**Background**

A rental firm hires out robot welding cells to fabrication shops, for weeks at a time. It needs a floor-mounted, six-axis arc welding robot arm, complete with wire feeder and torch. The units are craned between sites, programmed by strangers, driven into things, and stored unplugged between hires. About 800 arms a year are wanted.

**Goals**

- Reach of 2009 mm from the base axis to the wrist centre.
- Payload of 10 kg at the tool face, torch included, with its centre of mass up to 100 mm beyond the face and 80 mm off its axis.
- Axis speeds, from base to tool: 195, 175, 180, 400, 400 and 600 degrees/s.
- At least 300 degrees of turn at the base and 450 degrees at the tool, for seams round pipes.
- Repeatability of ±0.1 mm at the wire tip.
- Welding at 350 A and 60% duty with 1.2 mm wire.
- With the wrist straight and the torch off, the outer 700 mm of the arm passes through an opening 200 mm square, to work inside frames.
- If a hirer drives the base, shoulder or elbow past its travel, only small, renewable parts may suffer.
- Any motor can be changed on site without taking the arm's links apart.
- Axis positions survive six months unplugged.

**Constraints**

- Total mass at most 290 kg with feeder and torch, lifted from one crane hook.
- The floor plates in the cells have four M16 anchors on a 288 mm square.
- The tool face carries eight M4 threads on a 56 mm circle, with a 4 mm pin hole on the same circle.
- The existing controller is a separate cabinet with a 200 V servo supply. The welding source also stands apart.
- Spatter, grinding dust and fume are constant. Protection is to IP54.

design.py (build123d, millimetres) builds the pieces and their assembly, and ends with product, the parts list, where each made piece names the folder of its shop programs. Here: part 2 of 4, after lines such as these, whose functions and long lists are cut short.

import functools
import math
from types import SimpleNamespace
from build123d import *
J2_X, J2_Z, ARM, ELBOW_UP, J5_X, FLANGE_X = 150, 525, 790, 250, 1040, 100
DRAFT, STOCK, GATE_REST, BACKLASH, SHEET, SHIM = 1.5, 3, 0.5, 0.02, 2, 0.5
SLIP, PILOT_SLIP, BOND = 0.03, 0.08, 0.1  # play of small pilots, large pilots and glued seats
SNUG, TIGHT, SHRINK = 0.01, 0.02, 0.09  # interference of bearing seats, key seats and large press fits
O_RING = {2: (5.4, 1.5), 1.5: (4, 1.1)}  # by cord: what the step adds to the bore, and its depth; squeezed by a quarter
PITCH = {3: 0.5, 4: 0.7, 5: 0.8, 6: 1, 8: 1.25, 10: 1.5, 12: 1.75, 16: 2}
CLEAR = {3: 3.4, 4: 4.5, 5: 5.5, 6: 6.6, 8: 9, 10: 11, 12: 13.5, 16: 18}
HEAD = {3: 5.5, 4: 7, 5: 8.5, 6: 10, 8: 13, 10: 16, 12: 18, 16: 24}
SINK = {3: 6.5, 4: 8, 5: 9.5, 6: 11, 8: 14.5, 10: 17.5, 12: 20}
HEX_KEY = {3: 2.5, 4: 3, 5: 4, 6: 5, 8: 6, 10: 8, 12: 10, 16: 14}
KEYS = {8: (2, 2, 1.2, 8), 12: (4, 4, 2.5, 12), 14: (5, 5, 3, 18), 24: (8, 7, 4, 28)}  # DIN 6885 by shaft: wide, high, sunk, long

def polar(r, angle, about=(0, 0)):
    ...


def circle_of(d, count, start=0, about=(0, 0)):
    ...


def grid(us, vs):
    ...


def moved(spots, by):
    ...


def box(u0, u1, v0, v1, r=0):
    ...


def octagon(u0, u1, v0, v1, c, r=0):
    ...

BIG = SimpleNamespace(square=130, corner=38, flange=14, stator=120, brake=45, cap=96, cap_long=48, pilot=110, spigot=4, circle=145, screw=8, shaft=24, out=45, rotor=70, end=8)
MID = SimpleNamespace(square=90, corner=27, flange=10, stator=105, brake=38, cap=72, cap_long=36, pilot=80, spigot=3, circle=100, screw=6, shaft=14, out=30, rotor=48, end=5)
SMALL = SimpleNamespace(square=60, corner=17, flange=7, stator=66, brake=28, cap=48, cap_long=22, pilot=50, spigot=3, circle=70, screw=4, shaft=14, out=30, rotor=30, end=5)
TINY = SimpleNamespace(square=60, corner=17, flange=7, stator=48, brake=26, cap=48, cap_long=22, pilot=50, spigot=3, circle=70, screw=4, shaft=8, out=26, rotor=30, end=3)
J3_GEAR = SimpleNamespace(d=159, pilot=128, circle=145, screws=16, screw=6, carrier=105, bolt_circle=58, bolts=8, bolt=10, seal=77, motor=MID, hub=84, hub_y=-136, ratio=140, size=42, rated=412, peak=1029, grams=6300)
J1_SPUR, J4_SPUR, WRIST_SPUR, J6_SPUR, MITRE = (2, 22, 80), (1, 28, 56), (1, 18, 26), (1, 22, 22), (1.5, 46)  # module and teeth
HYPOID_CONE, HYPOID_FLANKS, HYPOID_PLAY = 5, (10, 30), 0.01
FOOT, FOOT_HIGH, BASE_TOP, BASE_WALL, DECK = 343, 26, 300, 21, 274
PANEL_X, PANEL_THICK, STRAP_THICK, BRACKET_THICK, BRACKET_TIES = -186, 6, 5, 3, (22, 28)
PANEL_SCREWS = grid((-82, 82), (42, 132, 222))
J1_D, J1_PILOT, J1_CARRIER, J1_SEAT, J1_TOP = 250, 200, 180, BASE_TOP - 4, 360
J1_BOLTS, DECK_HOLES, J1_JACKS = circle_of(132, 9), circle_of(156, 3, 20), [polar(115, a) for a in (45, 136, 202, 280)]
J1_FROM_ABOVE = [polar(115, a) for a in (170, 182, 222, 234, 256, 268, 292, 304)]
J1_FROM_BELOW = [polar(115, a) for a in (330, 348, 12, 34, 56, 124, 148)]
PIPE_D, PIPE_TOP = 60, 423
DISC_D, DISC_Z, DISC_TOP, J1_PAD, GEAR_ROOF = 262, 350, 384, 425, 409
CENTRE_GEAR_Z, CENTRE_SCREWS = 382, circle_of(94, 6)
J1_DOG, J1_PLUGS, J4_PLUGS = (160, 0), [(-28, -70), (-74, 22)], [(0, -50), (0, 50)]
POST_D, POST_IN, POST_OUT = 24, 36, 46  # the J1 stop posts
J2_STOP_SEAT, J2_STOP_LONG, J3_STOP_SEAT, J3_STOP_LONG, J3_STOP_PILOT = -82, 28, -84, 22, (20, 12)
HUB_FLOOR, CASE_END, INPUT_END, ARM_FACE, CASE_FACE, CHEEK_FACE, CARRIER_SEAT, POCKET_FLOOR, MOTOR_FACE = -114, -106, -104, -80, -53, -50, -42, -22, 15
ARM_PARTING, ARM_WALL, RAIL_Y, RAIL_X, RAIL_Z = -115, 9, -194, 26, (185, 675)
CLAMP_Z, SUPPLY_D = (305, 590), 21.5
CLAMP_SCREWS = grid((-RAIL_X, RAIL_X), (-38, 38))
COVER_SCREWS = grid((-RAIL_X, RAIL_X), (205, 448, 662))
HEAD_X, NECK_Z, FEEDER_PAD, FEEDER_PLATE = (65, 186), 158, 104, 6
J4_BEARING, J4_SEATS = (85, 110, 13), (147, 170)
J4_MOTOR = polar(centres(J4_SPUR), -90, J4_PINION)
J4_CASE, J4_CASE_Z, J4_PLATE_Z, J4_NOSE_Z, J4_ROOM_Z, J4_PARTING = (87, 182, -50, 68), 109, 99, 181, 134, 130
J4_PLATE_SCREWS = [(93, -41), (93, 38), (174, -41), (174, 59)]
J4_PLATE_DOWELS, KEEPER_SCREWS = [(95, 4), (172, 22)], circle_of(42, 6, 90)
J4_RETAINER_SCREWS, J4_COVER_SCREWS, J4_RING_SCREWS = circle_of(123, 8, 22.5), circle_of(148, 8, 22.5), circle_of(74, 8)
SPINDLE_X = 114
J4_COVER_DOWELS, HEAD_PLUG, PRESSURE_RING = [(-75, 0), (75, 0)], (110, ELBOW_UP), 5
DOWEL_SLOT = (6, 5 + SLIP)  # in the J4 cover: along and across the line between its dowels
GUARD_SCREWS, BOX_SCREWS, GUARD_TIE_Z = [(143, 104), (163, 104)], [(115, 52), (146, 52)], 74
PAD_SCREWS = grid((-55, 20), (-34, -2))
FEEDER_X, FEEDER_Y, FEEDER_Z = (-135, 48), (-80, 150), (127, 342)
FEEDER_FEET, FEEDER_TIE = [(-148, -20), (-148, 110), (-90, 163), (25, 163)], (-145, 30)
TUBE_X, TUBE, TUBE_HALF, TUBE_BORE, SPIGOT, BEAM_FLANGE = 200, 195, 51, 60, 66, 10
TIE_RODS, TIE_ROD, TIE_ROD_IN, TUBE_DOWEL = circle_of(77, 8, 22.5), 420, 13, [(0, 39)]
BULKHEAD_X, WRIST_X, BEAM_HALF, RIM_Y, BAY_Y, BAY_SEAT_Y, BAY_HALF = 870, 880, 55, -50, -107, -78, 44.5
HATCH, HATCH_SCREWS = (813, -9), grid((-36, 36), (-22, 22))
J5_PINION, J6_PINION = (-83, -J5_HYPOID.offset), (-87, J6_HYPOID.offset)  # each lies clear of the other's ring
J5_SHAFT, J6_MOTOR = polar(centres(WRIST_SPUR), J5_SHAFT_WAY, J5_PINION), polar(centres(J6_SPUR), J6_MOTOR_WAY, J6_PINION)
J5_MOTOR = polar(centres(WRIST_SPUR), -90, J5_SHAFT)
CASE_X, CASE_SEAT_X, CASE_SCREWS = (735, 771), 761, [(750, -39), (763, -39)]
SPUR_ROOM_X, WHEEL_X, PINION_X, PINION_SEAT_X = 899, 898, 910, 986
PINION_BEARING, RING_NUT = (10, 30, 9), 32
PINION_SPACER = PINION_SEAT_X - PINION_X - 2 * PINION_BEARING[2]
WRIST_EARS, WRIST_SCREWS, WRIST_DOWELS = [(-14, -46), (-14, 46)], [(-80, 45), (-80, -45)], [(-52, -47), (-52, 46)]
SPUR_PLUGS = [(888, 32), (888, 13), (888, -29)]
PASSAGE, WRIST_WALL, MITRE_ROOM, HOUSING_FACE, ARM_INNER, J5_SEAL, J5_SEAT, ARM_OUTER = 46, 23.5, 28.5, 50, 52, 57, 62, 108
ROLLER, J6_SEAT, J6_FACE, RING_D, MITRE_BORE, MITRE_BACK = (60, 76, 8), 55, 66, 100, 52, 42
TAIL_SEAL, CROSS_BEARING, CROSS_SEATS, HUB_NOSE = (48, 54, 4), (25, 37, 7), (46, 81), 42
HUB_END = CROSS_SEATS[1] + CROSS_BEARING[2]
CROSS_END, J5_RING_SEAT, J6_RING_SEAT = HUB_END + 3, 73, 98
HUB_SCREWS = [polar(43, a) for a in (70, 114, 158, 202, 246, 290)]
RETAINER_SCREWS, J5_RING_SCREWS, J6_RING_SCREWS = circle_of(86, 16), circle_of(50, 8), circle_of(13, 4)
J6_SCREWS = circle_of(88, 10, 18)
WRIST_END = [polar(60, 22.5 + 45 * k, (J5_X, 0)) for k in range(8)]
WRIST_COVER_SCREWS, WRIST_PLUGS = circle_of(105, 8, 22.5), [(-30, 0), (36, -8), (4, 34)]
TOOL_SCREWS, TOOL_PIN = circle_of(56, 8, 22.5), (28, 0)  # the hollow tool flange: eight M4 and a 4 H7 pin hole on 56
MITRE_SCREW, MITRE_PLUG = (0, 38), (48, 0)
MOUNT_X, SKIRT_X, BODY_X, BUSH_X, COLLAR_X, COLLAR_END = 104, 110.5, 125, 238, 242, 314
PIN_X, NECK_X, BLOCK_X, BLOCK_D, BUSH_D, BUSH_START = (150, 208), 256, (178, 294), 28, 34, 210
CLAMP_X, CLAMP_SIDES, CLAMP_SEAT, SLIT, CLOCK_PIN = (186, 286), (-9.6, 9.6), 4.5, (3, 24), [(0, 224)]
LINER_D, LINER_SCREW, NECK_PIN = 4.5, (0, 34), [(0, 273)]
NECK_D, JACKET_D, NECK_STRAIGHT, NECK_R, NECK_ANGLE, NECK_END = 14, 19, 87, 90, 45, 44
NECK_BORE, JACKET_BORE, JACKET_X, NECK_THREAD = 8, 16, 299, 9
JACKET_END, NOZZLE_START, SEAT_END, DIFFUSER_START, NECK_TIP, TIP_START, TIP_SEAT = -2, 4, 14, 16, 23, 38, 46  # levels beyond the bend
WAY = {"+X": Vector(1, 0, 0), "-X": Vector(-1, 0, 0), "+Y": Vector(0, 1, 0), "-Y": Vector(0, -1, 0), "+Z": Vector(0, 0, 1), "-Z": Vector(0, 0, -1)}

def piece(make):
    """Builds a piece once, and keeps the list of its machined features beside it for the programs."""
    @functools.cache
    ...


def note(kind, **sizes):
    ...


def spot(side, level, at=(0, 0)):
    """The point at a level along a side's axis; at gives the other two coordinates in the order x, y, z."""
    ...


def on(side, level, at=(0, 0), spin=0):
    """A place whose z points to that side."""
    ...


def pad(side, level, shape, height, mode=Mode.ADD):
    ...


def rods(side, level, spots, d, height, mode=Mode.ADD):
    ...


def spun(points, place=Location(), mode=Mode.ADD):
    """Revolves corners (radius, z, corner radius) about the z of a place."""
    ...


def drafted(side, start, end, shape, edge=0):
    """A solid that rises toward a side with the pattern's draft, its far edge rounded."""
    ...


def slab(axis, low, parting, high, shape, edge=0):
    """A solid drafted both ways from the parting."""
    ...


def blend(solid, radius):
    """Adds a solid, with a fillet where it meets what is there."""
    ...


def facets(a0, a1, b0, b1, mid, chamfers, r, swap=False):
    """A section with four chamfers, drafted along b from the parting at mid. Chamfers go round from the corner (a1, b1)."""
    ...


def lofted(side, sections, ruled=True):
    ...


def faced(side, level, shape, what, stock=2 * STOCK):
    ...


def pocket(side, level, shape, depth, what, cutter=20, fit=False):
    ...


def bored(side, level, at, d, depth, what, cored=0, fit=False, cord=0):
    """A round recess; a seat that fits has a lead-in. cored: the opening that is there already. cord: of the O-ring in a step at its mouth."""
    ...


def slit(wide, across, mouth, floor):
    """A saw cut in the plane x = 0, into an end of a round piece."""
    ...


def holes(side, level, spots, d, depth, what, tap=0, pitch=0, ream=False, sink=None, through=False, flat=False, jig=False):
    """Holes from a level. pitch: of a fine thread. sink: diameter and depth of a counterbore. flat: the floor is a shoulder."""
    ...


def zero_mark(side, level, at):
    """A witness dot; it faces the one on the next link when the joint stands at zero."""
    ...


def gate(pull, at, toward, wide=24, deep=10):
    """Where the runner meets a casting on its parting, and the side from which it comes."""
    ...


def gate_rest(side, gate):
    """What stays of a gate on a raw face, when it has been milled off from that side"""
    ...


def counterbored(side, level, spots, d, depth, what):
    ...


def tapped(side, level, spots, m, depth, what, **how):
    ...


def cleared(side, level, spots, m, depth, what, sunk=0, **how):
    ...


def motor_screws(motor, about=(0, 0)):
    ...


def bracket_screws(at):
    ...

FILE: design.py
@functools.cache
def wrist_arm_body():
    with BuildPart() as body:
        rows = ((WRIST_X - 10, -31, BEAM_HALF, 4), (WRIST_X + 16, -31, BEAM_HALF, 4), (WRIST_X + 62, -53, 53, 8), (J5_X - 14, -53, 53, 8))
        add(lofted("+X", [(x, facets(-h, h, BAY_Y, y, -75, (c, c, 16, 16), 4, swap=True)) for x, y, h, c in rows]))
        for _, z in WRIST_EARS:
            add(drafted("+Y", -40, -5, box(WRIST_X - 6, WRIST_X + 14.5, z - 8, z + 8, 4), 3))
        add(slab("Y", -120, -75, 0, box(WRIST_X - 4, J5_X, -70, 70)), mode=Mode.INTERSECT)
        add(slab("Y", -ARM_OUTER - 2, -75, 2 - ARM_INNER, [(*p, 22) for p in WRIST_END]))
        for z in (-40, 4):
            add(drafted("-Y", -28, -62, box(WRIST_X + 28, J5_X - 64, z, z + 36, 9), 4), mode=Mode.SUBTRACT)
    return body.part


@piece
def make_wrist_arm():
    axis = (J5_X, 0)
    with BuildPart() as arm:
        add(wrist_arm_body())
        faced("-Y", -ARM_OUTER, (124, axis), "cover face", 2)
        bored("-Y", -ARM_OUTER, axis, 95, ARM_OUTER - J5_SEAT - ROLLER[2], "gear room", cord=1.5)
        bored("-Y", -J5_SEAT - ROLLER[2], axis, ROLLER[1], ROLLER[2] + SHIM, "J5 bearing seat", fit=True)
        tapped("-Y", -J5_SEAT - ROLLER[2], [(u + J5_X, v) for u, v in RETAINER_SCREWS], 3, 7, "retainer screws", jig=True)
        tapped("-Y", -ARM_OUTER, [(u + J5_X, v) for u, v in WRIST_COVER_SCREWS], 4, 9, "cover screws")
        bored("+Y", 2 - ARM_INNER, axis, 124, 2, "inner face")
        bored("+Y", -ARM_INNER, axis, 98, J5_SEAL - ARM_INNER, "hub recess")
        bored("+Y", -J5_SEAL, axis, 72, J5_SEAT - J5_SEAL + 1, "J5 seal seat", fit=True)
        faced("-X", WRIST_X, box(BAY_Y - 1, 0, -BEAM_HALF - 1, BEAM_HALF + 1), "joint face", 4)
        for at, d in ((J5_SHAFT, 23), (J6_MOTOR, 27)):
            bored("-X", WRIST_X, at, d, SPUR_ROOM_X - WRIST_X, "pinion room")
        for at in (J5_PINION, J6_PINION):
            bored("-X", WRIST_X, at, RING_NUT + 0.5, SPUR_ROOM_X - WRIST_X, "wheel room")
        counterbored("-X", SPUR_ROOM_X, [J5_SHAFT, J6_MOTOR], 8, 3, "room for the end screws")
        holes("-X", SPUR_ROOM_X, [J5_PINION, J6_PINION], PINION_BEARING[1], PINION_SEAT_X + SHIM - SPUR_ROOM_X, "pinion bearing seats", ream=True, flat=True)
        tapped("-X", SPUR_ROOM_X, [J5_PINION, J6_PINION], RING_NUT, 8, "ring nuts", pitch=1, flat=True)
        holes("-X", PINION_SEAT_X, [J5_PINION, J6_PINION], 17, 21, "pinion passages", through=True)
        tapped("-Y", BAY_Y, SPUR_PLUGS, 6, 19, "grease ports", through=True)
        zero_mark("+Z", 55, (J5_X, -ARM_INNER - 6))
        tapped("-X", WRIST_X, WRIST_SCREWS, 5, 12, "wrist screws")
        pocket("+Y", -4, box(WRIST_X + 11.5, WRIST_X + 30, -66, 66, 8.5), 18, "screw seats", 16)
        cleared("-X", WRIST_X, WRIST_EARS, 6, 11.5, "wrist screws")
        holes("-X", WRIST_X, WRIST_DOWELS, 5, 6, "dowels", ream=True)
    return arm.part


@functools.cache
def wrist_housing_body():
    with BuildPart() as body:
        spun([(0, WRIST_WALL - 3), (RING_D / 2 + 1, WRIST_WALL - 3, 6), (RING_D / 2 + 1, 60), (0, 60)], on("-Y", 0))
        add(slab("Z", -60, 0, 60, box(-60, 60, -HOUSING_FACE - 3.5, 2 - WRIST_WALL)), mode=Mode.INTERSECT)
        with BuildPart():
            spun([(0, WRIST_WALL - 5), (37, WRIST_WALL - 5), (RING_D / 2, 38, 5), (RING_D / 2, 80), (0, 80)], on("+X", 0))
            add(slab("Z", -60, 0, 60, box(WRIST_WALL - 3, J6_FACE + 3.5, -60, 60)), mode=Mode.INTERSECT)
    return body.part


@piece
def make_wrist_housing():
    with BuildPart() as housing:
        add(wrist_housing_body())
        faced("-Y", -HOUSING_FACE, (108, (0, 0)), "hub face")
        bored("-Y", -HOUSING_FACE, (0, 0), 74, HOUSING_FACE - MITRE_ROOM, "cross gear room", fit=True, cord=1.5)
        faced("+X", J6_FACE, (104, (0, 0)), "retainer face")
        bored("+X", J6_FACE, (0, 0), ROLLER[1], J6_FACE - J6_SEAT + SHIM, "J6 bearing seat", fit=True, cord=1.5)
        bored("+X", J6_SEAT, (0, 0), 72.5, J6_SEAT - MITRE_ROOM, "flange gear room")
        bored("+X", MITRE_ROOM, (0, 0), TAIL_SEAL[1], MITRE_ROOM - WRIST_WALL, "rear seal seat", fit=True)
        bored("+X", WRIST_WALL, (0, 0), PASSAGE, 6, "cable passage")
        tapped("+X", J6_FACE, J6_SCREWS, 4, 10, "retainer screws")
        cleared("-Y", -HOUSING_FACE, HUB_SCREWS, 4, HOUSING_FACE - WRIST_WALL - 6, "hub screws")
        counterbored("+Y", 3 - WRIST_WALL, HUB_SCREWS, SINK[4], 9.5, "hub screws")
        for side, level in (("+Z", RING_D / 2), ("-Z", -RING_D / 2)):
            tapped(side, level, [MITRE_PLUG], 6, 14, "grease ports", through=True, jig=True)
        zero_mark("+Z", RING_D / 2 + 1, (0, 5 - HOUSING_FACE))
    return housing.part


# ================================================================ turned pieces; z is the level along the axis that each sits on
def stepped(start, steps, edge, sense):
    """The line (radius, z) of steps (diameter, end) or cones (diameter, diameter, end), outer corners broken. sense: 1 outside, -1 in a bore."""
    line, z = [], start
    for k, step in enumerate(steps):
        first, last, end = step[0] / 2, step[-2] / 2, step[-1]
        rise = (first - steps[k - 1][-2] / 2) * sense if k else 9
        fall = (last - steps[k + 1][0] / 2) * sense if k < len(steps) - 1 else 9
        broken = edge and first == last > 0 and end - z > 2 * edge
        deep = sense < 0 and first < 5
        line += [(first - sense * edge, z), (first, z + edge)] if broken and rise > edge and not (deep and k) else [(first, z)] if rise else []
        line += [(last, end - edge), (last - sense * edge, end)] if broken and fall > edge and not (deep and k < len(steps) - 1) else [(last, end)]
        z = end
    return line


def turned(start, outside, inside=None, edge=0.5):
    outer, inner = stepped(start, outside, edge, 1), stepped(start, inside or [(0, outside[-1][-1])], edge, -1)
    spun(outer + inner[::-1])
    note("turn", outer=outer, inner=inner if inside else None)


def relieved(d, beside, start, end):
    """A groove down to d at the end of a thread."""
    spun(box(min(d, beside) / 2, max(d, beside) / 2, start, end), mode=Mode.SUBTRACT)
    note("relief", d=d, beside=beside, start=start, end=end)


def threaded(d, pitch, start, end, male=True):
    note("thread", d=d, pitch=pitch, start=start, end=end, male=male)


def flank(module, count, r):
    """Half the angle that an involute tooth takes up at the radius r, with its backlash."""
    pressure = math.radians(20)
    there = math.acos(min(module * count / 2 * math.cos(pressure) / r, 1))
    return math.degrees((math.pi / 2 - BACKLASH) / count + math.tan(pressure) - pressure - math.tan(there) + there)


def hobbed(module, count, start, end):
    root, tip = module * (count / 2 - 1.25), module * (count / 2 + 1.05)
    foot = max(root, module * count / 2 * math.cos(math.radians(20)))
    edges = []
    for k in range(count):
        def point(r, side, tooth=k):
            return Vector(*polar(r, 360 * tooth / count + side * flank(module, count, r)), start)
        for side in (-1, 1):
            edges.append(Edge.make_three_point_arc(point(foot, side), point((foot + tip) / 2, side), point(tip, side)))
            if foot > root:
                edges.append(Edge.make_line(point(root, side), point(foot, side)))
        edges += [Edge.make_line(point(tip, -1), point(tip, 1)), Edge.make_line(point(root, 1), point(root, -1, k + 1))]
    gaps = Face(Wire.make_circle(tip + 1, Plane.XY.offset(start)), Wire.combine(edges, 1e-6))
    extrude(gaps, end - start, dir=(0, 0, 1), mode=Mode.SUBTRACT)
    note("hob", module=module, count=count, backlash=BACKLASH * module, start=start, end=end)


def keyway(shaft, start, end):
    wide, high, sunk, _ = KEYS[shaft]
    reach = shaft / 2 + high - sunk + 0.2
    pad("+Z", start, box(0, reach, -wide / 2, wide / 2), end - start, Mode.SUBTRACT)
    note("keyway", wide=wide, reach=reach, start=start, end=end)


def key_outline(shaft, long, middle=0, less=0):
    wide, long = KEYS[shaft][0] - less, long - less
    return box(-wide / 2, wide / 2, middle - long / 2, middle + long / 2, wide / 2)


def key_seat(shaft, middle, long=0):
    """DIN 6885 seat, P9: it grips its key."""
    pocket("+X", shaft / 2, key_outline(shaft, long or KEYS[shaft][3], middle, TIGHT), KEYS[shaft][2], "key seat", 0.75 * KEYS[shaft][0])


def tips(pair, which):
    return pair[0] * (pair[which] + 2)


@piece
def make_cable_pipe():
    with BuildPart() as pipe:
        turned(DECK + 1, [(PIPE_D + 2 + SHRINK, J1_SEAT - 4), (76, J1_SEAT), (PIPE_D, PIPE_TOP)], [(PIPE_D - 8, PIPE_TOP)], 1)
    return pipe.part


@piece
def make_j1_stop_post():
    """It holds the drive's peak torque; in a run-in at speed it bends, and is drawn by its thread and renewed"""
    with BuildPart() as post:
        turned(-POST_IN, [(POST_D + 0.05, POST_OUT)], edge=1)
        tapped("+Z", POST_OUT, [(0, 0)], 8, 12, "drawing thread", jig=True)
    return post.part


@piece
def make_j3_stop_post():
    with BuildPart() as post:
        turned(-J3_STOP_PILOT[1], [(J3_STOP_PILOT[0] - SLIP, 0), (32, J3_STOP_LONG)], [(CLEAR[12], J3_STOP_LONG - 12), (19, J3_STOP_LONG)])
    return post.part


@piece
def make_j2_stop_collar():
    with BuildPart() as stop:
        turned(0, [(40, J2_STOP_LONG)], [(CLEAR[16], 13), (26, J2_STOP_LONG)])
    return stop.part


@piece
def make_centre_gear():
    with BuildPart() as gear:
        turned(0, [(tips(J1_SPUR, 2), 18)], [(76, 18)])
        cleared("+Z", 18, CENTRE_SCREWS, 6, 18, "screws", sunk=6.5)
        hobbed(J1_SPUR[0], J1_SPUR[2], 0, 18)
    return gear.part


def spur(pair, which, bore, hub, face):
    """A keyed gear: the steps of its hub from z = 0, then the teeth"""
    end = hub[-1][-1] + face
    turned(0, [*hub, (tips(pair, which), end)], [(bore, end)], 0.3)
    keyway(bore, 0, end)
    hobbed(pair[0], pair[which], end - face, end)


@piece
def make_j1_pinion():
    with BuildPart() as gear:
        spur(J1_SPUR, 1, BIG.shaft, [(38, 18)], 22.5)
    return gear.part


@piece
def make_j4_motor_pinion():
    with BuildPart() as gear:
        spur(J4_SPUR, 1, SMALL.shaft, [(24, 14)], 12.5)
    return gear.part


@piece
def make_j4_wheel():
    with BuildPart() as gear:
        spur(J4_SPUR, 2, 12, [(20, 6)], 10)
    return gear.part


@piece
def make_wrist_pinion():
    with BuildPart() as gear:
        spur(WRIST_SPUR, 1, 8, [(12.8, 6)], 10.5)
    return gear.part


@piece
def make_wrist_wheel():
    with BuildPart() as gear:
        spur(WRIST_SPUR, 2, 8, [(12.8, 3)], 8)
    return gear.part


# J5's motion turns J6's gearing too, so J6 has equal spur gears, which keep its motor below 6000 rpm
@piece
def make_j6_motor_pinion():
    with BuildPart() as gear:
        spur(J6_SPUR, 1, 8, [(12.8, 6)], 10.5)
    return gear.part


@piece
def make_j6_wheel():
    with BuildPart() as gear:
        spur(J6_SPUR, 2, 8, [(12.8, 3)], 8)
    return gear.part


def sleeve(bore, outside, long):
    with BuildPart() as ring:
        turned(0, [(outside, long)], [(bore, long)], 0.3)
    return ring.part


# The spacers of an angular-contact pair set its preload. Inner and outer are ground side by side to one length and stay together;
# the cross spacer is ground to the measured distance between its hub's shoulders
@piece
def make_spindle_inner_spacer():
    return sleeve(J4_BEARING[0] + 0.2, 92, J4_SEATS[1] - J4_SEATS[0] - J4_BEARING[2])


@piece
def make_spindle_outer_spacer():
    return sleeve(103, J4_BEARING[1] - 0.2, J4_SEATS[1] - J4_SEATS[0] - J4_BEARING[2])


@piece
def make_j4_inner_spacer():
    return sleeve(15.5, 20, 26)


@piece
def make_j4_outer_spacer():
    return sleeve(27, 31.8, 26)


@piece
def make_pinion_inner_spacer():
    return sleeve(PINION_BEARING[0] + 0.3, 15, PINION_SPACER)


@piece
def make_pinion_outer_spacer():
    return sleeve(24, PINION_BEARING[1] - 0.2, PINION_SPACER)


@piece
def make_wheel_spacer():
    return sleeve(8.2, 15, PINION_X - WHEEL_X)


@piece
def make_ring_nut():
    start = SPUR_ROOM_X + 0.5 - PINION_X
    with BuildPart() as nut:
        turned(start, [(RING_NUT, start + 6), (PINION_BEARING[1] - 0.5, 0)], [(21, 0)])
        threaded(RING_NUT, 1, start + 6, start)
        holes("-Z", start, circle_of(26, 4), 2.5, 4, "spanner holes", jig=True)
    return nut.part


@piece
def make_j4_spindle():
    with BuildPart() as spindle:
        turned(SPINDLE_X, [(J4_BEARING[0] + SNUG, J4_SEATS[1] + J4_BEARING[2]), (95, TUBE_X)], [(62, SPINDLE_X + 5), (TUBE_BORE, TUBE_X - 5), (SPIGOT, TUBE_X)])
        tapped("+Z", TUBE_X, TIE_RODS, 6, TIE_ROD_IN + 2, "tie rods")
        holes("+Z", TUBE_X, TUBE_DOWEL, 5, 5, "dowel", ream=True)
        tapped("-Z", SPINDLE_X, J4_RING_SCREWS, 5, 12, "ring gear screws")
    return spindle.part


@piece
def make_j4_retainer():
    with BuildPart() as ring:
        turned(J4_SEATS[1] + J4_BEARING[2] - HEAD_X[1], [(J4_BEARING[1] - 0.05, 0), (134, 10)], [(103, 2), (110, 10)])
        cleared("+Z", 10, J4_RETAINER_SCREWS, 4, 10, "screws", sunk=5)
        zero_mark("+Z", 10, (0, 59))
    return ring.part


@piece
def make_guide_sleeve():
    with BuildPart() as tube:
        turned(HEAD_X[0] - 8, [(64, HEAD_X[0] - 5), (58 + SHRINK, HEAD_X[0]), (56, SPINDLE_X + 6), (56, 54, SPINDLE_X + 9)], [(57, 51, HEAD_X[0] - 2), (51, SPINDLE_X + 9)])
    return tube.part


@piece
def make_drive_shaft():
    """The front bearing 6800 is pressed on. The rear one slides on, and the nut clamps it between wheel and shoulder."""
    rear, front = CASE_SEAT_X + 5 - WRIST_X, -5
    with BuildPart() as shaft:
        turned(rear - 23, [(6, rear - 14.5), (8, rear - 4.7), (10 - SNUG, rear), (12, front), (10 + SNUG, -0.3), (8, 16)], edge=0.3)
        relieved(4.7, 6, rear - 16, rear - 14.5)
        threaded(6, 1, rear - 23, rear - 16)
        key_seat(8, rear - 9.5)
        key_seat(8, 10)
        tapped("+Z", 16, [(0, 0)], 3, 7.5, "end screw", jig=True)
    return shaft.part


@piece
def make_j5_hub():
    end, seat = J5_SEAT + ROLLER[2] - SHIM, CROSS_BEARING[1] - SNUG
    with BuildPart() as hub:
        turned(CROSS_SEATS[0], [(74 - PILOT_SLIP, HOUSING_FACE), (96, J5_SEAL - 1), (64, J5_SEAT), (ROLLER[0], end), (HUB_NOSE - SLIP, HUB_END)],
               [(seat, CROSS_SEATS[0] + CROSS_BEARING[2]), (33, CROSS_SEATS[1]), (seat, HUB_END)], 0.3)
        tapped("-Z", HOUSING_FACE, HUB_SCREWS, 4, 6, "housing screws", through=True)
        tapped("+Z", end, J5_RING_SCREWS, 4, 10, "ring gear screws", jig=True)
    return hub.part


def mitre_dimple(side):
    holes(side, sum(WAY[side]) * (MITRE_BORE + SHRINK) / 2, [MITRE_SCREW], 2.5, 0.6, "dimple for the gear's screw", jig=True)


@piece
def make_cross_shaft():
    with BuildPart() as shaft:
        turned(31, [(MITRE_BORE + SHRINK, MITRE_BACK), (58, MITRE_BACK + 2.5), (29, CROSS_SEATS[0] - SHIM), (CROSS_BEARING[0] + SNUG, CROSS_END)], edge=0.3)
        tapped("+Z", CROSS_END, J6_RING_SCREWS, 5, 10, "ring gear screws", jig=True)
        mitre_dimple("+X")
    return shaft.part


@piece
def make_cross_spacer():
    return sleeve(CROSS_BEARING[0] + 0.2, 29, CROSS_SEATS[1] - CROSS_SEATS[0] - CROSS_BEARING[2])


@piece
def make_tool_flange():
    with BuildPart() as flange:
        tail = [(TAIL_SEAL[0] - 1, TAIL_SEAL[0], WRIST_WALL + 1.8), (TAIL_SEAL[0], MITRE_ROOM + 0.5)]  # the rear seal runs here
        turned(WRIST_WALL + 0.5, [*tail, (MITRE_BORE + SHRINK, MITRE_BACK), (56, J6_SEAT + 0.3), (ROLLER[0], J6_SEAT + ROLLER[2]), (64, 77), (80, FLANGE_X)], [(PASSAGE - 2, MITRE_ROOM + 2), (PASSAGE, FLANGE_X)])
        relieved(54.4, 56, J6_SEAT - 2.2, J6_SEAT + 0.3)
        threaded(56, 1, MITRE_BACK, J6_SEAT - 2.2)
        tapped("+Z", FLANGE_X, TOOL_SCREWS, 4, 10, "tool screws")
        holes("+Z", FLANGE_X, [TOOL_PIN], 4, 6, "tool pin", ream=True)
        zero_mark("+Y", 40, (0, 80))
        mitre_dimple("-X")
    return flange.part


@piece
def make_lock_ring():
    with BuildPart() as ring:
        turned(-10, [(69, -1), (65, 0)], [(56, 0)], 0.3)
        threaded(56, 1, -10, 0, male=False)
        for side, level in (("+X", 34.5), ("-X", -34.5)):
            holes(side, level, [(0, -5.5)], 3, 3, "spanner holes", jig=True)
    return ring.part

@piece
def make_j6_retainer():
    with BuildPart() as ring:
        turned(J6_SEAT + ROLLER[2] - J6_FACE, [(ROLLER[1] - 0.05, 0), (98, 5), (80, 10)], [(70, 5), (72, 10)])
        cleared("-Z", 0, J6_SCREWS, 4, 5, "screws")
        zero_mark("+Y", 40, (0, 7.5))
    return ring.part


@piece
def make_feeder_foot():
    return sleeve(6.6, 24, FEEDER_Z[0] - FEEDER_PAD - FEEDER_PLATE)


@piece
def make_insulating_disc():
    with BuildPart() as disc:
        turned(FLANGE_X - 3, [(PASSAGE - 0.1, FLANGE_X), (68, MOUNT_X)], [(40, MOUNT_X)])
        cleared("+Z", MOUNT_X, TOOL_SCREWS[::2], 4, MOUNT_X - FLANGE_X, "screws")
        holes("+Z", MOUNT_X, [TOOL_PIN], 4.2, MOUNT_X - FLANGE_X, "tool pin", through=True)
    return disc.part


@piece
def make_torch_mount():
    """One piece from the flange's pin to the current block's, so that the neck keeps its clocking."""
    with BuildPart() as mount:
        turned(MOUNT_X, [(68, SKIRT_X), (46, BODY_X + 14), (44, BUSH_X)], [(38, BUSH_START), (BUSH_D, BUSH_X)])
        relieved(43.6, 46, BODY_X, BODY_X + 3)
        threaded(46, 1.5, BODY_X + 14, BODY_X + 3)
        holes("-Z", MOUNT_X, TOOL_SCREWS[::2], 5.5, SKIRT_X - MOUNT_X, "screw bushes", through=True)
        holes("-Z", MOUNT_X, [TOOL_PIN], 4, SKIRT_X - MOUNT_X, "tool pin", ream=True, through=True)
        pocket("+X", 22, box(-15, 15, CLAMP_X[0] - 8, CLAMP_X[0] + 8, 6), 12, "window for the cable clamp", 10)
        holes("+X", 22, CLOCK_PIN, 5, 6, "clocking pin", ream=True, through=True)
    return mount.part


@piece
def make_mount_skirt():
    with BuildPart() as skirt:
        turned(SKIRT_X, [(68, BODY_X)], [(64.4, SKIRT_X + 7), (46.2, BODY_X)])
    return skirt.part


@piece
def make_torch_body():
    """A cover only: it unscrews and slides forward to bare the cable clamp."""
    with BuildPart() as body:
        turned(BODY_X, [(60, BUSH_X)], [(46, BODY_X + 16), (44.4, BUSH_X)], 1)
        threaded(46, 1.5, BODY_X, BODY_X + 16, male=False)
    return body.part


def key_window(radius):
    pocket("+X", radius, box(-14, 14, CLAMP_X[1] - 4.5, CLAMP_X[1] + 4.5, 4.2), radius - CLAMP_SEAT, "window for the neck clamp", 8)


@piece
def make_neck_bush():
    """Its bore is relieved round the neck clamp, so that the jaws stay free of the glue"""
    with BuildPart() as bush:
        turned(BUSH_START, [(BUSH_D - BOND, BUSH_X), (44, COLLAR_X), (BUSH_D - BOND, BLOCK_X[1] + 4)], [(BLOCK_D, BLOCK_X[1] - SLIT[1] - 4), (BLOCK_D + 1, BLOCK_X[1] + 4)])
        key_window(BUSH_D / 2)
        holes("+X", BUSH_D / 2, CLOCK_PIN, 5, 4, "clocking pin", ream=True, through=True)
    return bush.part


@piece
def make_current_block():
    """A split clamp at each end, for the cable's pin and for the neck, whose own pin lies in the slit"""
    (wider, deep), (rear, front) = O_RING[1.5], BLOCK_X
    with BuildPart() as block:
        turned(rear, [(BLOCK_D - BOND, front)], [(NECK_D + 0.05, PIN_X[1]), (NECK_BORE + wider, PIN_X[1] + deep), (NECK_BORE, NECK_X - deep), (NECK_BORE + wider, NECK_X), (NECK_D + 0.05, front)], 0.3)
        holes("+X", BLOCK_D / 2, CLOCK_PIN, 5, 5, "clocking pin", ream=True)
        counterbored("+X", BLOCK_D / 2, grid(CLAMP_SIDES, CLAMP_X), 7.5, BLOCK_D / 2 - CLAMP_SEAT, "clamp screws")
        tapped("+X", CLAMP_SEAT, grid(CLAMP_SIDES, CLAMP_X), 4, 17, "clamp threads", sink=(CLEAR[4], CLAMP_SEAT), through=True)
        for mouth, floor in ((rear, rear + SLIT[1]), (front, front - SLIT[1])):
            slit(SLIT[0], BLOCK_D, mouth, floor)
    return block.part


@piece
def make_power_pin():
    """The cable's copper is swaged onto its stem; gas and liner go through it"""
    with BuildPart() as pin:
        turned(PIN_X[0], [(13, BLOCK_X[0] - 6), (20, BLOCK_X[0] - 1), (NECK_D, PIN_X[1])], [(NECK_BORE, PIN_X[1])], 0.3)
    return pin.part


@piece
def make_neck_collar():
    with BuildPart() as cap:
        turned(COLLAR_X, [(38, 262), (42, 292), (42, 28, COLLAR_END)], [(BUSH_D, BLOCK_X[1] + 4.5), (JACKET_D + 0.2, COLLAR_END)])
        relieved(40, 42, 270, 272)
        pocket("+Z", COLLAR_END, box(-2.1, 2.1, 6, 12.5, 2.05), 17, "way for the neck's pin", 4)
        key_window(21)
    return cap.part


def along_neck(length):
    """A place on the torch's axis beyond the bend, so far from the neck's end."""
    return Pos(0, -NECK_R, NECK_X + NECK_STRAIGHT) * Rot(NECK_ANGLE, 0, 0) * Pos(0, NECK_R, NECK_END + length)


def neck_tube(outside, bore, start, end):
    with BuildPart() as tube:
        with BuildLine() as path:
            straight = Line((0, 0, start), (0, 0, NECK_X + NECK_STRAIGHT))
            bend = TangentArc(straight @ 1, along_neck(-NECK_END).position, tangent=(0, 0, 1))
            Line(bend @ 1, along_neck(end).position)
        with BuildSketch(Plane.XY.offset(start)):
            Circle(outside / 2)
            Circle(bore / 2, mode=Mode.SUBTRACT)
        sweep(path=path.line)
    return tube.part


@piece
def make_gooseneck():
    with BuildPart() as neck:
        add(neck_tube(NECK_D, NECK_BORE, NECK_X, NECK_TIP))
        holes("+Y", NECK_D / 2, NECK_PIN, SLIT[0] - SLIP, 1.8, "clocking pin", ream=True, jig=True)
    return neck.part


@piece
def make_neck_jacket():
    with BuildPart() as jacket:
        add(neck_tube(JACKET_D, JACKET_BORE, JACKET_X, JACKET_END))
    return jacket.part


@piece
def make_neck_insulator():
    with BuildPart() as bush:
        turned(-14, [(27, NOZZLE_START - 2), (17.5 + SHRINK, SEAT_END - 0.3)], [(JACKET_D - SHRINK, JACKET_END), (NECK_D + 0.1, SEAT_END - 0.3)])
    return bush.part


@piece
def make_nozzle_seat():
    with BuildPart() as seat:
        turned(NOZZLE_START - 2, [(25, NOZZLE_START), (22, SEAT_END)], [(17.5, SEAT_END)], 0.3)
        relieved(20.4, 22, NOZZLE_START, NOZZLE_START + 2)
        threaded(22, 1, SEAT_END, NOZZLE_START + 2)
    return seat.part


def spanner_flats(across, end, long):
    for side in (-1, 1):
        pocket("+Z", end, box(*sorted((side * across / 2, side * (across / 2 + 9))), -10, 10, 4.2), long, "spanner flat", 8)


@piece
def make_diffuser():
    with BuildPart() as diffuser:
        turned(DIFFUSER_START, [(17, 32), (14, TIP_SEAT)], [(NECK_D, NECK_TIP + 2), (NECK_D - 1, NECK_TIP + 4), (7, 32), (5, TIP_SEAT)])
        threaded(NECK_D, 1, DIFFUSER_START, NECK_TIP + 2, male=False)
        tapped("+Z", TIP_SEAT, [(0, 0)], 6, 9.5, "contact tip", through=True)
        spanner_flats(12, TIP_SEAT, 8)
        holes("+X", 8.5, [(0, 29.5)], 3, 17, "gas ports", through=True, jig=True)
        tapped("+Y", 7, [LINER_SCREW], 3, 5, "liner screw", through=True, jig=True)
    return diffuser.part


@piece
def make_contact_tip():  # M6 x 28 tip for 1.2 mm wire
    with BuildPart() as tip:
        turned(TIP_START, [(6, TIP_SEAT), (8, 58), (8, 5, 66)], [(3, 56), (3, 1.4, 56.5), (1.4, 66)], 0.2)
        relieved(4.6, 6, TIP_SEAT - 2, TIP_SEAT)
        threaded(6, 1, TIP_START, TIP_SEAT - 2)
        spanner_flats(7, 66, 14)
    return tip.part


@piece
def make_nozzle():
    with BuildPart() as nozzle:
        turned(NOZZLE_START, [(25, 34), (26, 56), (26, 22, 68)], [(22, SEAT_END + 2), (21, TIP_SEAT), (21, 17, 56), (17, 68)])
        threaded(22, 1, NOZZLE_START, SEAT_END + 2, male=False)
    return nozzle.part


# ================================================================ milled and small cast pieces
def block(side, level, shape, thick):
    pad(side, level, shape, -thick)
    note("block", side=side, level=level, shape=shape, thick=thick)


@piece
def make_j4_motor_plate():
    with BuildPart() as plate:
        block("-Z", J4_PLATE_Z, box(*J4_CASE, 9), J4_CASE_Z - J4_PLATE_Z)
        bored("-Z", J4_PLATE_Z, J4_MOTOR, SMALL.pilot, 4, "motor seat", fit=True, cord=1.5)
        bored("-Z", J4_PLATE_Z + 4, J4_MOTOR, 33, 7, "pinion passage")
        tapped("-Z", J4_PLATE_Z, motor_screws(SMALL, J4_MOTOR), 4, 10, "motor screws", through=True)
        cleared("-Z", J4_PLATE_Z, J4_PLATE_SCREWS, 5, 10, "plate screws")
        holes("-Z", J4_PLATE_Z, J4_PLATE_DOWELS, 5, 10, "dowels", ream=True, through=True)
        for side, level in (("-Y", J4_CASE[2]), ("+Y", J4_CASE[3])):
            tapped(side, level, GUARD_SCREWS, 4, 8, "guard screws", jig=True)
    return plate.part


CASE_OUTLINE = octagon(J5_MOTOR[0] - 32, J5_MOTOR[0] + 31, 0.05 - BAY_HALF, BAY_HALF - 0.05, 3)
CASE_PLUG = (CASE_X[0] + 18, J5_SHAFT[1])


@piece
def make_j5_gear_case():
    rear, front = CASE_X
    with BuildPart() as case:
        block("-X", rear, CASE_OUTLINE, front - rear)
        bored("-X", rear, J5_MOTOR, TINY.pilot, 3, "motor seat", fit=True)
        bored("-X", rear, J5_MOTOR, 23, 28, "pinion room")
        counterbored("-X", rear + 28, [J5_MOTOR], 8, 3, "room for the end screw")
        bored("-X", rear, J5_SHAFT, 30, CASE_SEAT_X - rear, "wheel room")
        bored("-X", CASE_SEAT_X, J5_SHAFT, 19 - SNUG, 5, "bearing seat", fit=True)
        bored("-X", CASE_SEAT_X + 5, J5_SHAFT, 16, 3, "shaft passage")
        bored("+X", front, J5_SHAFT, 19, 3.5, "seal seat", fit=True)
        tapped("-X", rear, motor_screws(TINY, J5_MOTOR), 4, 9.5, "motor screws")
        tapped("-Y", J5_MOTOR[0] - 32, [CASE_PLUG], 6, 18, "grease port", through=True, jig=True)
        for side, sign in (("+Z", 1), ("-Z", -1)):
            tapped(side, sign * (BAY_HALF - 0.05), CASE_SCREWS, 4, 7.5, "case screws", jig=True)
    return case.part


@piece
def make_wrist_cover():
    with BuildPart() as cover:
        block("+Z", 7, [(*polar(59.5, 22.5 + 45 * k), 16) for k in range(8)], 7)
        cleared("+Z", 7, WRIST_COVER_SCREWS, 4, 7, "screws", sunk=4)
        tapped("+Z", 7, WRIST_PLUGS[:2], 6, 7, "grease ports", through=True)
        tapped("+Z", 7, WRIST_PLUGS[2:], 10, 7, "grease outlet", through=True)
    return cover.part


@functools.cache
def cable_clamp_body():
    with BuildPart() as body:
        add(drafted("+Z", -2, 8, box(-36, 36, -47, 47, 7), 2))
        blend(lofted("+Z", [(z, octagon(-w, w, -h, h, 7, 5)) for z, w, h in ((5, 31, 30), (32, 27, 28), (42, 18, 23))]), 2.5)
    return body.part


@piece
def make_cable_clamp():
    with BuildPart() as clamp:
        add(cable_clamp_body())
        gate_rest("-Z", gate("+Z", (36, 0, -2), "+X", 16, 7))
        faced("-Z", 0, box(-39, 39, -48, 48), "sole", 2)
        pocket("-Z", 0, box(-SUPPLY_D / 2, SUPPLY_D / 2, -60, 60, 8.5), SUPPLY_D, "cable groove", 16)
        cleared("-Z", 0, CLAMP_SCREWS, 5, 8, "screws")
    return clamp.part


# ================================================================ sheet pieces: flat on z = 0, flaps folded up
def blank(shape, cutouts, thick=SHEET):
    pad("+Z", 0, shape, thick)
    for cutout in cutouts:
        pad("+Z", 0, cutout, thick, Mode.SUBTRACT)
    note("blank", shape=shape, cutouts=cutouts, thick=thick)


def flap(side, level, shape, cutouts=(), thick=SHEET):
    """A flap with its outer face at that level; its outline starts with its root, at the end of the bend."""
    pad(side, level, shape, -thick)
    for cutout in cutouts:
        pad(side, level, cutout, -thick, Mode.SUBTRACT)
    a, b = (spot(side, level, p) for p in shape[:2])
    root = Face(Wire.make_polygon([a, b, b - WAY[side] * thick, a - WAY[side] * thick]))
    add(Solid.revolve(root, 90, Axis(a - WAY[side] * shape[0][1], WAY["+Z"].cross(WAY[side]))))
    note("flap", side=side, level=level, shape=shape, cutouts=cutouts)


def screw_holes(m, spots):
    return [(CLEAR[m], at) for at in spots]


ROOT = 2 * SHEET
STRAP_Z, STRAP_TIE, STRAP_SCREWS = 57, 84, [(0, 83), (0, 103)]
SOCKETS, BATTERY_AT, BOARD_AT, EARTH_AT, LEAD_HOLE = [(-36, 101), (36, 101)], (0, 188), (0, 182), (-58, 168), (41, 190)
SOCKET_PITCH = (103, 83)  # between the screws of heavy-duty housings of the sizes 16B and 10B
BATTERY_SCREWS, BOARD_SCREWS = [(-59, 0), (59, 0)], grid((-26, 26), (-13, 13))


def socket_screws(pitch, at=(0, 0)):
    return moved(grid((-16, 16), (-pitch / 2, pitch / 2)), at)


@piece
def make_connector_plate():
    with BuildPart() as plate:
        windows = [box(u - 17.5, u + 17.5, v - pitch / 2 + 9, v + pitch / 2 - 9, 3) for (u, v), pitch in zip(SOCKETS, SOCKET_PITCH)]
        blank(box(-95, 95, 30, 234, 8), [*windows, (12, LEAD_HOLE), *screw_holes(6, PANEL_SCREWS)], PANEL_THICK)
        for m, spots in ((4, [p for socket in zip(SOCKET_PITCH, SOCKETS) for p in socket_screws(*socket)] + moved(BATTERY_SCREWS, BATTERY_AT)), (3, moved(BOARD_SCREWS, BOARD_AT)), (5, [EARTH_AT, *STRAP_SCREWS])):
            tapped("+Z", PANEL_THICK, spots, m, PANEL_THICK, "threads", through=True, jig=True)
    return plate.part


@piece
def make_base_bracket():
    with BuildPart() as bracket:
        root = 2.5 * STRAP_THICK
        blank(box(PANEL_X + root, -13 - root, -17, 17), [], STRAP_THICK)
        flap("-X", PANEL_X, [(-17, root), (17, root), (17, 56, 4), (-17, 56, 4)], screw_holes(5, moved(STRAP_SCREWS, (0, -STRAP_Z))), STRAP_THICK)
        flap("+X", -13, [(-17, root), (17, root), (17, 40, 4), (-17, 40, 4)], tie_slots(0, STRAP_TIE - STRAP_Z, wide=STRAP_THICK), STRAP_THICK)
    return bracket.part


def tie_slots(u, v, lying=False, wide=3, apart=12):
    sides = [((s - wide) / 2, (s + wide) / 2) for s in (-apart, apart)]
    return [box(u - 5, u + 5, v + a, v + b, 1) if lying else box(u + a, u + b, v - 5, v + 5, 1) for a, b in sides]


@piece
def make_cable_bracket():
    with BuildPart() as bracket:
        root = 2 * BRACKET_THICK
        blank([(-8, -17, 4), (36 - root, -17), (36 - root, 17), (-8, 17, 4)], screw_holes(5, bracket_screws((0, 0))), BRACKET_THICK)
        flap("+X", 36, [(-17, root), (17, root), (17, 38, 4), (-17, 38, 4)], tie_slots(0, BRACKET_TIES[0], lying=True) + tie_slots(0, BRACKET_TIES[1], apart=20), BRACKET_THICK)
    return bracket.part


ARM_TIES = (RAIL_Z[0] - 8, 380, 515, RAIL_Z[1] + 8)


@piece
def make_arm_cover():
    with BuildPart() as cover:
        spots = COVER_SCREWS + [p for z in CLAMP_Z for p in moved(CLAMP_SCREWS, (0, z))]
        blank(octagon(-37, 37, ARM_TIES[0] - 9, ARM_TIES[-1] + 9, 8, 3), screw_holes(5, spots) + [s for z in ARM_TIES for s in tie_slots(0, z)])
    return cover.part


# Guard and box lie on their front walls: x runs across the elbow, y up, z back.
GUARD_X, BOX_X = J4_CASE[1] + SHEET, 168


@piece
def make_motor_guard():
    near, far = -J4_CASE[2] + SHEET, -J4_CASE[3] - SHEET
    with BuildPart() as guard:
        top, notch = J4_PLATE_Z - 1, GUARD_TIE_Z + 13
        blank(box(far + ROOT, near - ROOT, 42, top), tie_slots(30, GUARD_TIE_Z, lying=True))
        side = [(top, ROOT), (top, 12), (J4_CASE_Z - 0.2, 16, 2), (J4_CASE_Z - 0.2, 92, 3), (42, 92, 3)]
        spots = screw_holes(4, [(z, GUARD_X - x) for x, z in GUARD_SCREWS + BOX_SCREWS])
        flap("+X", near, [(notch, ROOT), *side, (42, 28, 3), (notch, 28, 6)], spots)
        flap("-X", far, [(42, ROOT), *side], spots + tie_slots(GUARD_TIE_Z, 76))
    return guard.part


@piece
def make_motor_box():
    near, far = -J4_CASE[2], -J4_CASE[3]
    with BuildPart() as case:
        blank([(far + ROOT, -20), (far + 6, -20), (far + 6, -22), (near - 6, -22), (near - 6, -20), (near - ROOT, -20), (near - ROOT, 60), (far + ROOT, 60)], [])
        for side, level in (("+X", near), ("-X", far)):
            flap(side, level, [(-20, ROOT), (60, ROOT), (60, 76, 3), (-20, 76, 3)], [(5.4, (z, BOX_X - x)) for x, z in BOX_SCREWS])  # holes for M4 clinch nuts
        flap("-Y", -26, [(far + 6, ROOT), (near - 6, ROOT), (near - 6, 72, 3), (far + 6, 72, 3)])
    return case.part


@piece
def make_feeder_plate():
    with BuildPart() as plate:
        blank([(-162, -48, 12), (40, -48, 8), (40, 14, 6), (0, 26, 10), (0, 120, 10), (40, 148, 8), (40, 177, 12), (-110, 177, 12), (-162, 125, 12)], [box(-125, -35, 30, 125, 15), *screw_holes(8, PAD_SCREWS)], FEEDER_PLATE)
        tapped("+Z", FEEDER_PLATE, FEEDER_FEET, 6, FEEDER_PLATE, "feeder screws", through=True, jig=True)
        tapped("+Z", FEEDER_PLATE, bracket_screws(FEEDER_TIE), 5, FEEDER_PLATE, "bracket screws", through=True, jig=True)
    return plate.part


@piece
def make_j4_cover():
    """One dowel places it by a reamed hole, the other clocks it by a slot."""
    (x, y), (long, wide) = J4_COVER_DOWELS[1], DOWEL_SLOT
    with BuildPart() as cover:
        blank(octagon(-80, 80, -80, 80, 45, 10), [(56, (0, 0)), *screw_holes(4, J4_COVER_SCREWS)], 5)
        bored("+Z", 5, (0, 0), 58, 5.5, "sleeve seat", cored=55, fit=True)
        tapped("+Z", 5, J4_PLUGS, 6, 5, "grease ports", through=True)
        holes("+Z", 5, J4_COVER_DOWELS[:1], 5, 5, "dowel", ream=True, through=True)
        pocket("+Z", 5, box(x - long / 2, x + long / 2, y - wide / 2, y + wide / 2, wide / 2), 5.5, "dowel slot", 4, fit=True)
    return cover.part


@piece
def make_bearing_keeper():
    with BuildPart() as ring:
        blank((51, (0, 0)), [(27, (0, 0)), *screw_holes(3, KEEPER_SCREWS)])
    return ring.part


@piece
def make_pressure_ring():
    """It spreads the load of the J3 carrier bolts on the aluminium"""
    with BuildPart() as ring:
        blank((MID.pilot - 1, (0, 0)), [(36, (0, 0)), *screw_holes(J3_GEAR.bolt, circle_of(J3_GEAR.bolt_circle, J3_GEAR.bolts))], PRESSURE_RING)
    return ring.part


@piece
def make_j5_retainer():
    with BuildPart() as ring:
        blank((94, (0, 0)), [(71, (0, 0)), *screw_holes(3, RETAINER_SCREWS)])
    return ring.part


@piece
def make_gear_case_lid():
    with BuildPart() as lid:
        blank(octagon(J5_MOTOR[0] - 31, J5_MOTOR[0] + 31, -27, BAY_HALF - 0.4, 3), [(TINY.pilot + 0.5, J5_MOTOR), *screw_holes(4, motor_screws(TINY, J5_MOTOR))], 1)
    return lid.part


@piece
def make_side_cover():
    with BuildPart() as cover:
        blank(box(-42, 42, -28, 28, 5), screw_holes(4, HATCH_SCREWS))
    return cover.part


BOARD = (62, 36, 1.6)


@piece
def make_backup_board():
    with BuildPart() as board:
        pad("+Z", 0, box(-BOARD[0] / 2, BOARD[0] / 2, -BOARD[1] / 2, BOARD[1] / 2), BOARD[2])
        rods("+Z", 0, BOARD_SCREWS, 3.2, BOARD[2], Mode.SUBTRACT)
    return board.part


# ================================================================ bought parts
def hexagon(flats):
    return circle_of(flats / math.cos(math.radians(30)), 6)


def cap_screw(m, long):
    with BuildPart() as screw:
        spun([(0, -long), (m / 2 - 0.4, -long), (m / 2, 0.4 - long), (m / 2, 0), (HEAD[m] / 2, 0), (HEAD[m] / 2, 0.9 * m), (HEAD[m] / 2 - 0.1 * m, m), (0, m)])
        pad("+Z", m, hexagon(HEX_KEY[m]), -0.55 * m, Mode.SUBTRACT)
    return screw.part


def earth_screw():
    with BuildPart() as screw:
        add(Pos(0, 0, 2) * cap_screw(5, 8))
        pad("+Z", 0, (11, (0, 0)), 2)
        threaded(5, PITCH[5], 0, -6)
    return screw.part


def set_screw(m, long):
    with BuildPart() as screw:
        turned(-long, [(m, 0)], edge=0.4)
        pad("+Z", 0, hexagon(m / 2), -0.4 * min(m, long), Mode.SUBTRACT)
    return screw.part


def stud(m, long):
    with BuildPart() as rod:
        turned(-long, [(m, 0)], edge=0.6)
    return rod.part


def cone_screw(m, long):
    with BuildPart() as screw:
        turned(-long, [(m / 4, m, 3 * m / 8 - long), (m, 0)], edge=0.3)
        pad("+Z", 0, hexagon(m / 2), -0.4 * m, Mode.SUBTRACT)
        threaded(m, PITCH[m], 0, 3 * m / 8 - long)
    return screw.part


def flange_nut(m, flats, flange):
    with BuildPart() as nut:
        pad("+Z", 0, hexagon(flats), m)
        pad("+Z", 0, (flange, (0, 0)), 1.2)
        pad("+Z", 0, (m, (0, 0)), m, Mode.SUBTRACT)
        threaded(m, PITCH[m], 0, m, male=False)
    return nut.part


def bush(start, bore, *steps):
    with BuildPart() as part:
        turned(start, steps, [(bore, steps[-1][-1])], 0)
    return part.part


def torus(bore, cord):
    with BuildPart() as part:
        Torus((bore + cord) / 2, cord / 2)
    return part.part


def ring(bore, outside, wide, edge=0):
    with BuildPart() as part:
        turned(0, [(outside, wide)], [(bore, wide)] if bore else None, edge)
    return part.part


def shim_ring(bore, outside, openings):
    with BuildPart() as part:
        with BuildSketch():
            Circle(outside / 2)
            for d, at in [(bore, (0, 0)), *openings]:
                with Locations(at):
                    Circle(d / 2, mode=Mode.SUBTRACT)
        extrude(amount=SHIM)
    return part.part


def lip_seal(shaft, outside, wide):
    a, b = shaft / 2, outside / 2
    with BuildPart() as seal:
        spun([(a + 0.6, 0), (b, 0), (b, wide), (b - 0.3 * (b - a), wide), (b - 0.3 * (b - a), 0.35 * wide), (a + 0.4 * (b - a), 0.35 * wide), (a + 0.3 * (b - a), 0.9 * wide), (a, 0.9 * wide), (a, 0.65 * wide)])
    return seal.part


def parallel_key(shaft, long):
    with BuildPart() as key:
        pad("+X", shaft / 2 - KEYS[shaft][2], key_outline(shaft, long), KEYS[shaft][1])
    return key.part


def eyebolt():
    with BuildPart() as bolt:
        turned(-17, [(10, 0), (25, 5), (25, 14, 10)], edge=0)
        with Locations(Pos(0, 0, 24) * Rot(90, 0, 0)):
            Torus(17.5, 5)
        threaded(10, PITCH[10], 0, -17)
    return bolt.part


# A servomotor: flange face on z = 0, shaft along +z, sockets toward +x.
def motor_section(motor):
    return octagon(-motor.square / 2, motor.square / 2, -motor.square / 2, motor.square / 2, motor.corner, 2)


def collar(motor):
    return 10 if motor is TINY else motor.spigot + 1


def key_middle(motor):
    return motor.out - KEYS[motor.shaft][3] / 2 - 2


def socket_size(motor):
    return (26, 16) if motor.square > 60 else (14, 3)


def power_socket(motor):
    return Vector(motor.square / 2 + socket_size(motor)[1], 0, -motor.stator - motor.brake / 2)


def encoder_socket(motor):
    return Vector(motor.cap / 2 + socket_size(motor)[1], 0, -motor.stator - motor.brake - motor.cap_long / 2)


def motor_stator(motor):
    half = motor.square / 2
    with BuildPart() as stator:
        pad("-Z", 0, box(-half, half, -half, half, 4), motor.flange)
        chamfer(stator.faces().sort_by(Axis.Z)[-1].edges(), 3)
        pad("-Z", -motor.flange, motor_section(motor), motor.stator - motor.flange)
        turned(0, [(motor.pilot - SLIP, motor.spigot)], edge=0)
        spun([(0, motor.spigot), *stepped(-motor.stator, [(motor.rotor + 1, -motor.flange), (motor.shaft + 6.1, motor.spigot)], 0, -1)[::-1], (0, -motor.stator)], mode=Mode.SUBTRACT)
        cleared("+Z", 0, motor_screws(motor), motor.screw, motor.flange, "flange")
    return stator.part


def motor_rotor(motor):
    with BuildPart() as rotor:
        turned(-motor.stator - motor.brake - 8, [(motor.shaft, 4 - motor.stator), (motor.rotor, -motor.flange - 0.1), (motor.shaft + 6, collar(motor)), (motor.shaft, motor.out)], edge=0.3)
        key_seat(motor.shaft, key_middle(motor))
        if motor.end:
            tapped("+Z", motor.out, [(0, 0)], motor.end, 2.5 * motor.end, "shaft end")
    return rotor.part


def motor_brake(motor):
    with BuildPart() as brake:
        pad("-Z", -motor.stator, motor_section(motor), motor.brake)
        pad("-Z", -motor.stator, (motor.shaft + 0.1, (0, 0)), motor.brake, Mode.SUBTRACT)
        pad("+X", motor.square / 2 - 1, (socket_size(motor)[0], (0, power_socket(motor).Z)), socket_size(motor)[1] + 1)
    return brake.part


def motor_encoder(motor):
    back, half, plate = -motor.stator - motor.brake, motor.cap / 2, (motor.square if motor.square > 60 else motor.cap + 6) / 2 - 2
    with BuildPart() as cap:
        pad("-Z", back, octagon(-plate, plate, -plate, plate, motor.corner, 2), 0.15 * motor.cap_long)
        add(drafted("-Z", back, back - motor.cap_long, octagon(-half, half, -half, half, 0.4 * half, 5), 2))
        pad("+X", half - 4, (0.7 * socket_size(motor)[0], (0, encoder_socket(motor).Z)), socket_size(motor)[1] + 4)
        pad("-Z", back, (motor.shaft + 0.1, (0, 0)), 8.1, Mode.SUBTRACT)
        rods("-Z", back - 0.4 * motor.cap_long, circle_of(2.26 * half, 4, 45), 0.24 * half, motor.cap_long, Mode.SUBTRACT)
        for side in ("-X", "+Y", "-Y"):  # sunk panels
            pad(side, sum(WAY[side]) * 0.95 * half, box(-0.4 * half, 0.4 * half, back - 0.8 * motor.cap_long, back - 0.3 * motor.cap_long, 2), 0.1 * half, Mode.SUBTRACT)
    return cap.part


PLUG_HIGH, PLUG_OUT = 9, 10.5


def angled_plug(wide):
    """The low IP67 plug of a small motor; the cable leaves toward +x"""
    with BuildPart() as body:
        pad("+Z", 0, box(-wide / 2, wide / 2, -wide / 2, wide / 2, 3), PLUG_HIGH)
        pad("+X", 0, (PLUG_HIGH - 1, (0, PLUG_HIGH / 2)), PLUG_OUT)
    return body.part


# J2 and J3 reducers, along z as the joint's levels.
def reducer_case(gear):
    with BuildPart() as case:
        turned(CASE_END, [(gear.pilot - PILOT_SLIP, ARM_FACE), (gear.d, CASE_FACE)], [(gear.motor.shaft + 1, CASE_END + 3), (gear.carrier - 14, ARM_FACE), (gear.carrier + 0.1, CASE_FACE)])
        cleared("+Z", CASE_FACE, circle_of(gear.circle, gear.screws), gear.screw, CASE_FACE - ARM_FACE, "case screws", sunk=9)
    return case.part


def reducer_carrier(gear):
    with BuildPart() as carrier:
        turned(CASE_END + 3.1, [(gear.carrier - 14.1, ARM_FACE + 0.05), (gear.carrier - PILOT_SLIP, CARRIER_SEAT)], [(gear.motor.shaft + 1, CARRIER_SEAT)])
        tapped("+Z", CARRIER_SEAT, circle_of(gear.bolt_circle, gear.bolts), gear.bolt, 23, "carrier bolts")
        wider, deep = O_RING[2]
        spun(box(gear.seal / 2, (gear.seal + wider) / 2, CARRIER_SEAT - deep, CARRIER_SEAT), mode=Mode.SUBTRACT)
    return carrier.part


def reducer_input(gear):
    """The input gear, which the motor's shaft carries: keyed, and drawn onto its end by a bolt."""
    motor = gear.motor
    mouth, floor = MOTOR_FACE - collar(motor) - 1, MOTOR_FACE - motor.out
    with BuildPart() as shaft:
        turned(INPUT_END, [(motor.shaft, CARRIER_SEAT + 2), (motor.shaft + 15, mouth)], [(CLEAR[motor.end], floor), (motor.shaft + SLIP, mouth)])
        keyway(motor.shaft, floor, mouth)
    return shaft.part


def j1_case():
    with BuildPart() as case:
        turned(BASE_TOP + 3, [(J1_D, DISC_Z), (J1_PILOT - PILOT_SLIP, J1_TOP)], [(J1_CARRIER + 0.1, DISC_Z), (160, J1_TOP - 3), (85, J1_TOP)], 1)
        tapped("+Z", DISC_Z, J1_FROM_ABOVE, 10, 20, "turret screws")
        cleared("-Z", BASE_TOP + 3, J1_FROM_BELOW, 10, DISC_Z - BASE_TOP - 3, "turret screws", sunk=22)
    return case.part


def j1_carrier():
    with BuildPart() as carrier:
        turned(J1_SEAT, [(J1_CARRIER - PILOT_SLIP, DISC_Z - 0.05), (159.9, J1_TOP - 3.1)], [(66, 320), (92.1, 335), (84.1, J1_TOP - 3.1)])
        tapped("-Z", J1_SEAT, J1_BOLTS, 12, 24, "carrier bolts")
    return carrier.part


def j1_input():
    with BuildPart() as shaft:
        turned(320.1, [(92, 334.9), (84, J1_TOP + 4), (108, CENTRE_GEAR_Z), (76 - SLIP, CENTRE_GEAR_Z + 8)], [(66, CENTRE_GEAR_Z + 8)])
        tapped("+Z", CENTRE_GEAR_Z, CENTRE_SCREWS, 6, 11, "centre gear screws")
    return shaft.part


# A hypoid set's own frame: z is the ring's axis, with the teeth upward; the pinion lies along x in the plane z = 0.
def pitch_radius(gear, along):
    return gear.radius + (along - (gear.toe + gear.heel) / 2) * math.tan(math.radians(HYPOID_CONE))


def thread_flanks(gear, height, play=0):
    """Where the pinion's two flanks lie from the middle of its thread, at a height over the pitch cone."""
    return [side * ((math.pi * gear.module / 2 - play) / 2 - height * math.tan(math.radians(angle))) for side, angle in zip((-1, 1), HYPOID_FLANKS)]


def tooth_gap(gear, r, z):
    """The angles between which the turning pinion sweeps the ring, at a radius and a height."""
    swept = []
    for k in range(-60, 61):
        across = k * gear.radius / 70
        along = math.sqrt(r ** 2 - (abs(gear.offset) + across) ** 2)
        height = math.hypot(across, z) - pitch_radius(gear, along)
        if height < 1.4 * gear.module:
            swept += [math.atan2(abs(gear.offset) + across, along) + (2 * (along - at) / gear.module - math.atan2(across, -z)) / gear.teeth for at in thread_flanks(gear, height)]
    return min(swept), max(swept)


def ring_level(gear, r, modules=0):
    return modules * gear.module - pitch_radius(gear, math.sqrt(r ** 2 - gear.offset ** 2))


def tooth_section(gear, r):
    pitch, hand = 2 * math.pi / gear.teeth, math.copysign(1, gear.offset)
    middle, points = (sum(tooth_gap(gear, r, ring_level(gear, r))) + pitch) / 2, []
    for side, modules in ((1, -1.3), (1, -0.8), (1, 0), (1, 0.9), (0, 0.9), (0, 0), (0, -0.8), (0, -1.3)):
        z, reach = ring_level(gear, r, modules), r
        for _ in range(3):
            angle = tooth_gap(gear, reach, z)[side] + pitch * (1 - side)
            reach = r / math.cos(angle - middle)
        points.append((reach * math.cos(angle), hand * reach * math.sin(angle), z))
    return Wire.make_polygon(points)

def hypoid_rim(gear, back, frame):
    """The ring's toothed rim; back: how far its back lies from the pinion's axis."""
    inner, outer = math.hypot(gear.toe, gear.offset), gear.d / 2 - 0.7
    spun([(inner - 1, -back), (gear.d / 2, -back), *((r, ring_level(gear, r, -1.15)) for r in (gear.d / 2, inner - 1))], frame)
    tooth = Solid.make_loft([tooth_section(gear, inner + (outer - inner) * k / 3) for k in range(4)])
    add([frame * Rot(0, 0, 360 * k / gear.teeth) * tooth for k in range(gear.teeth)])
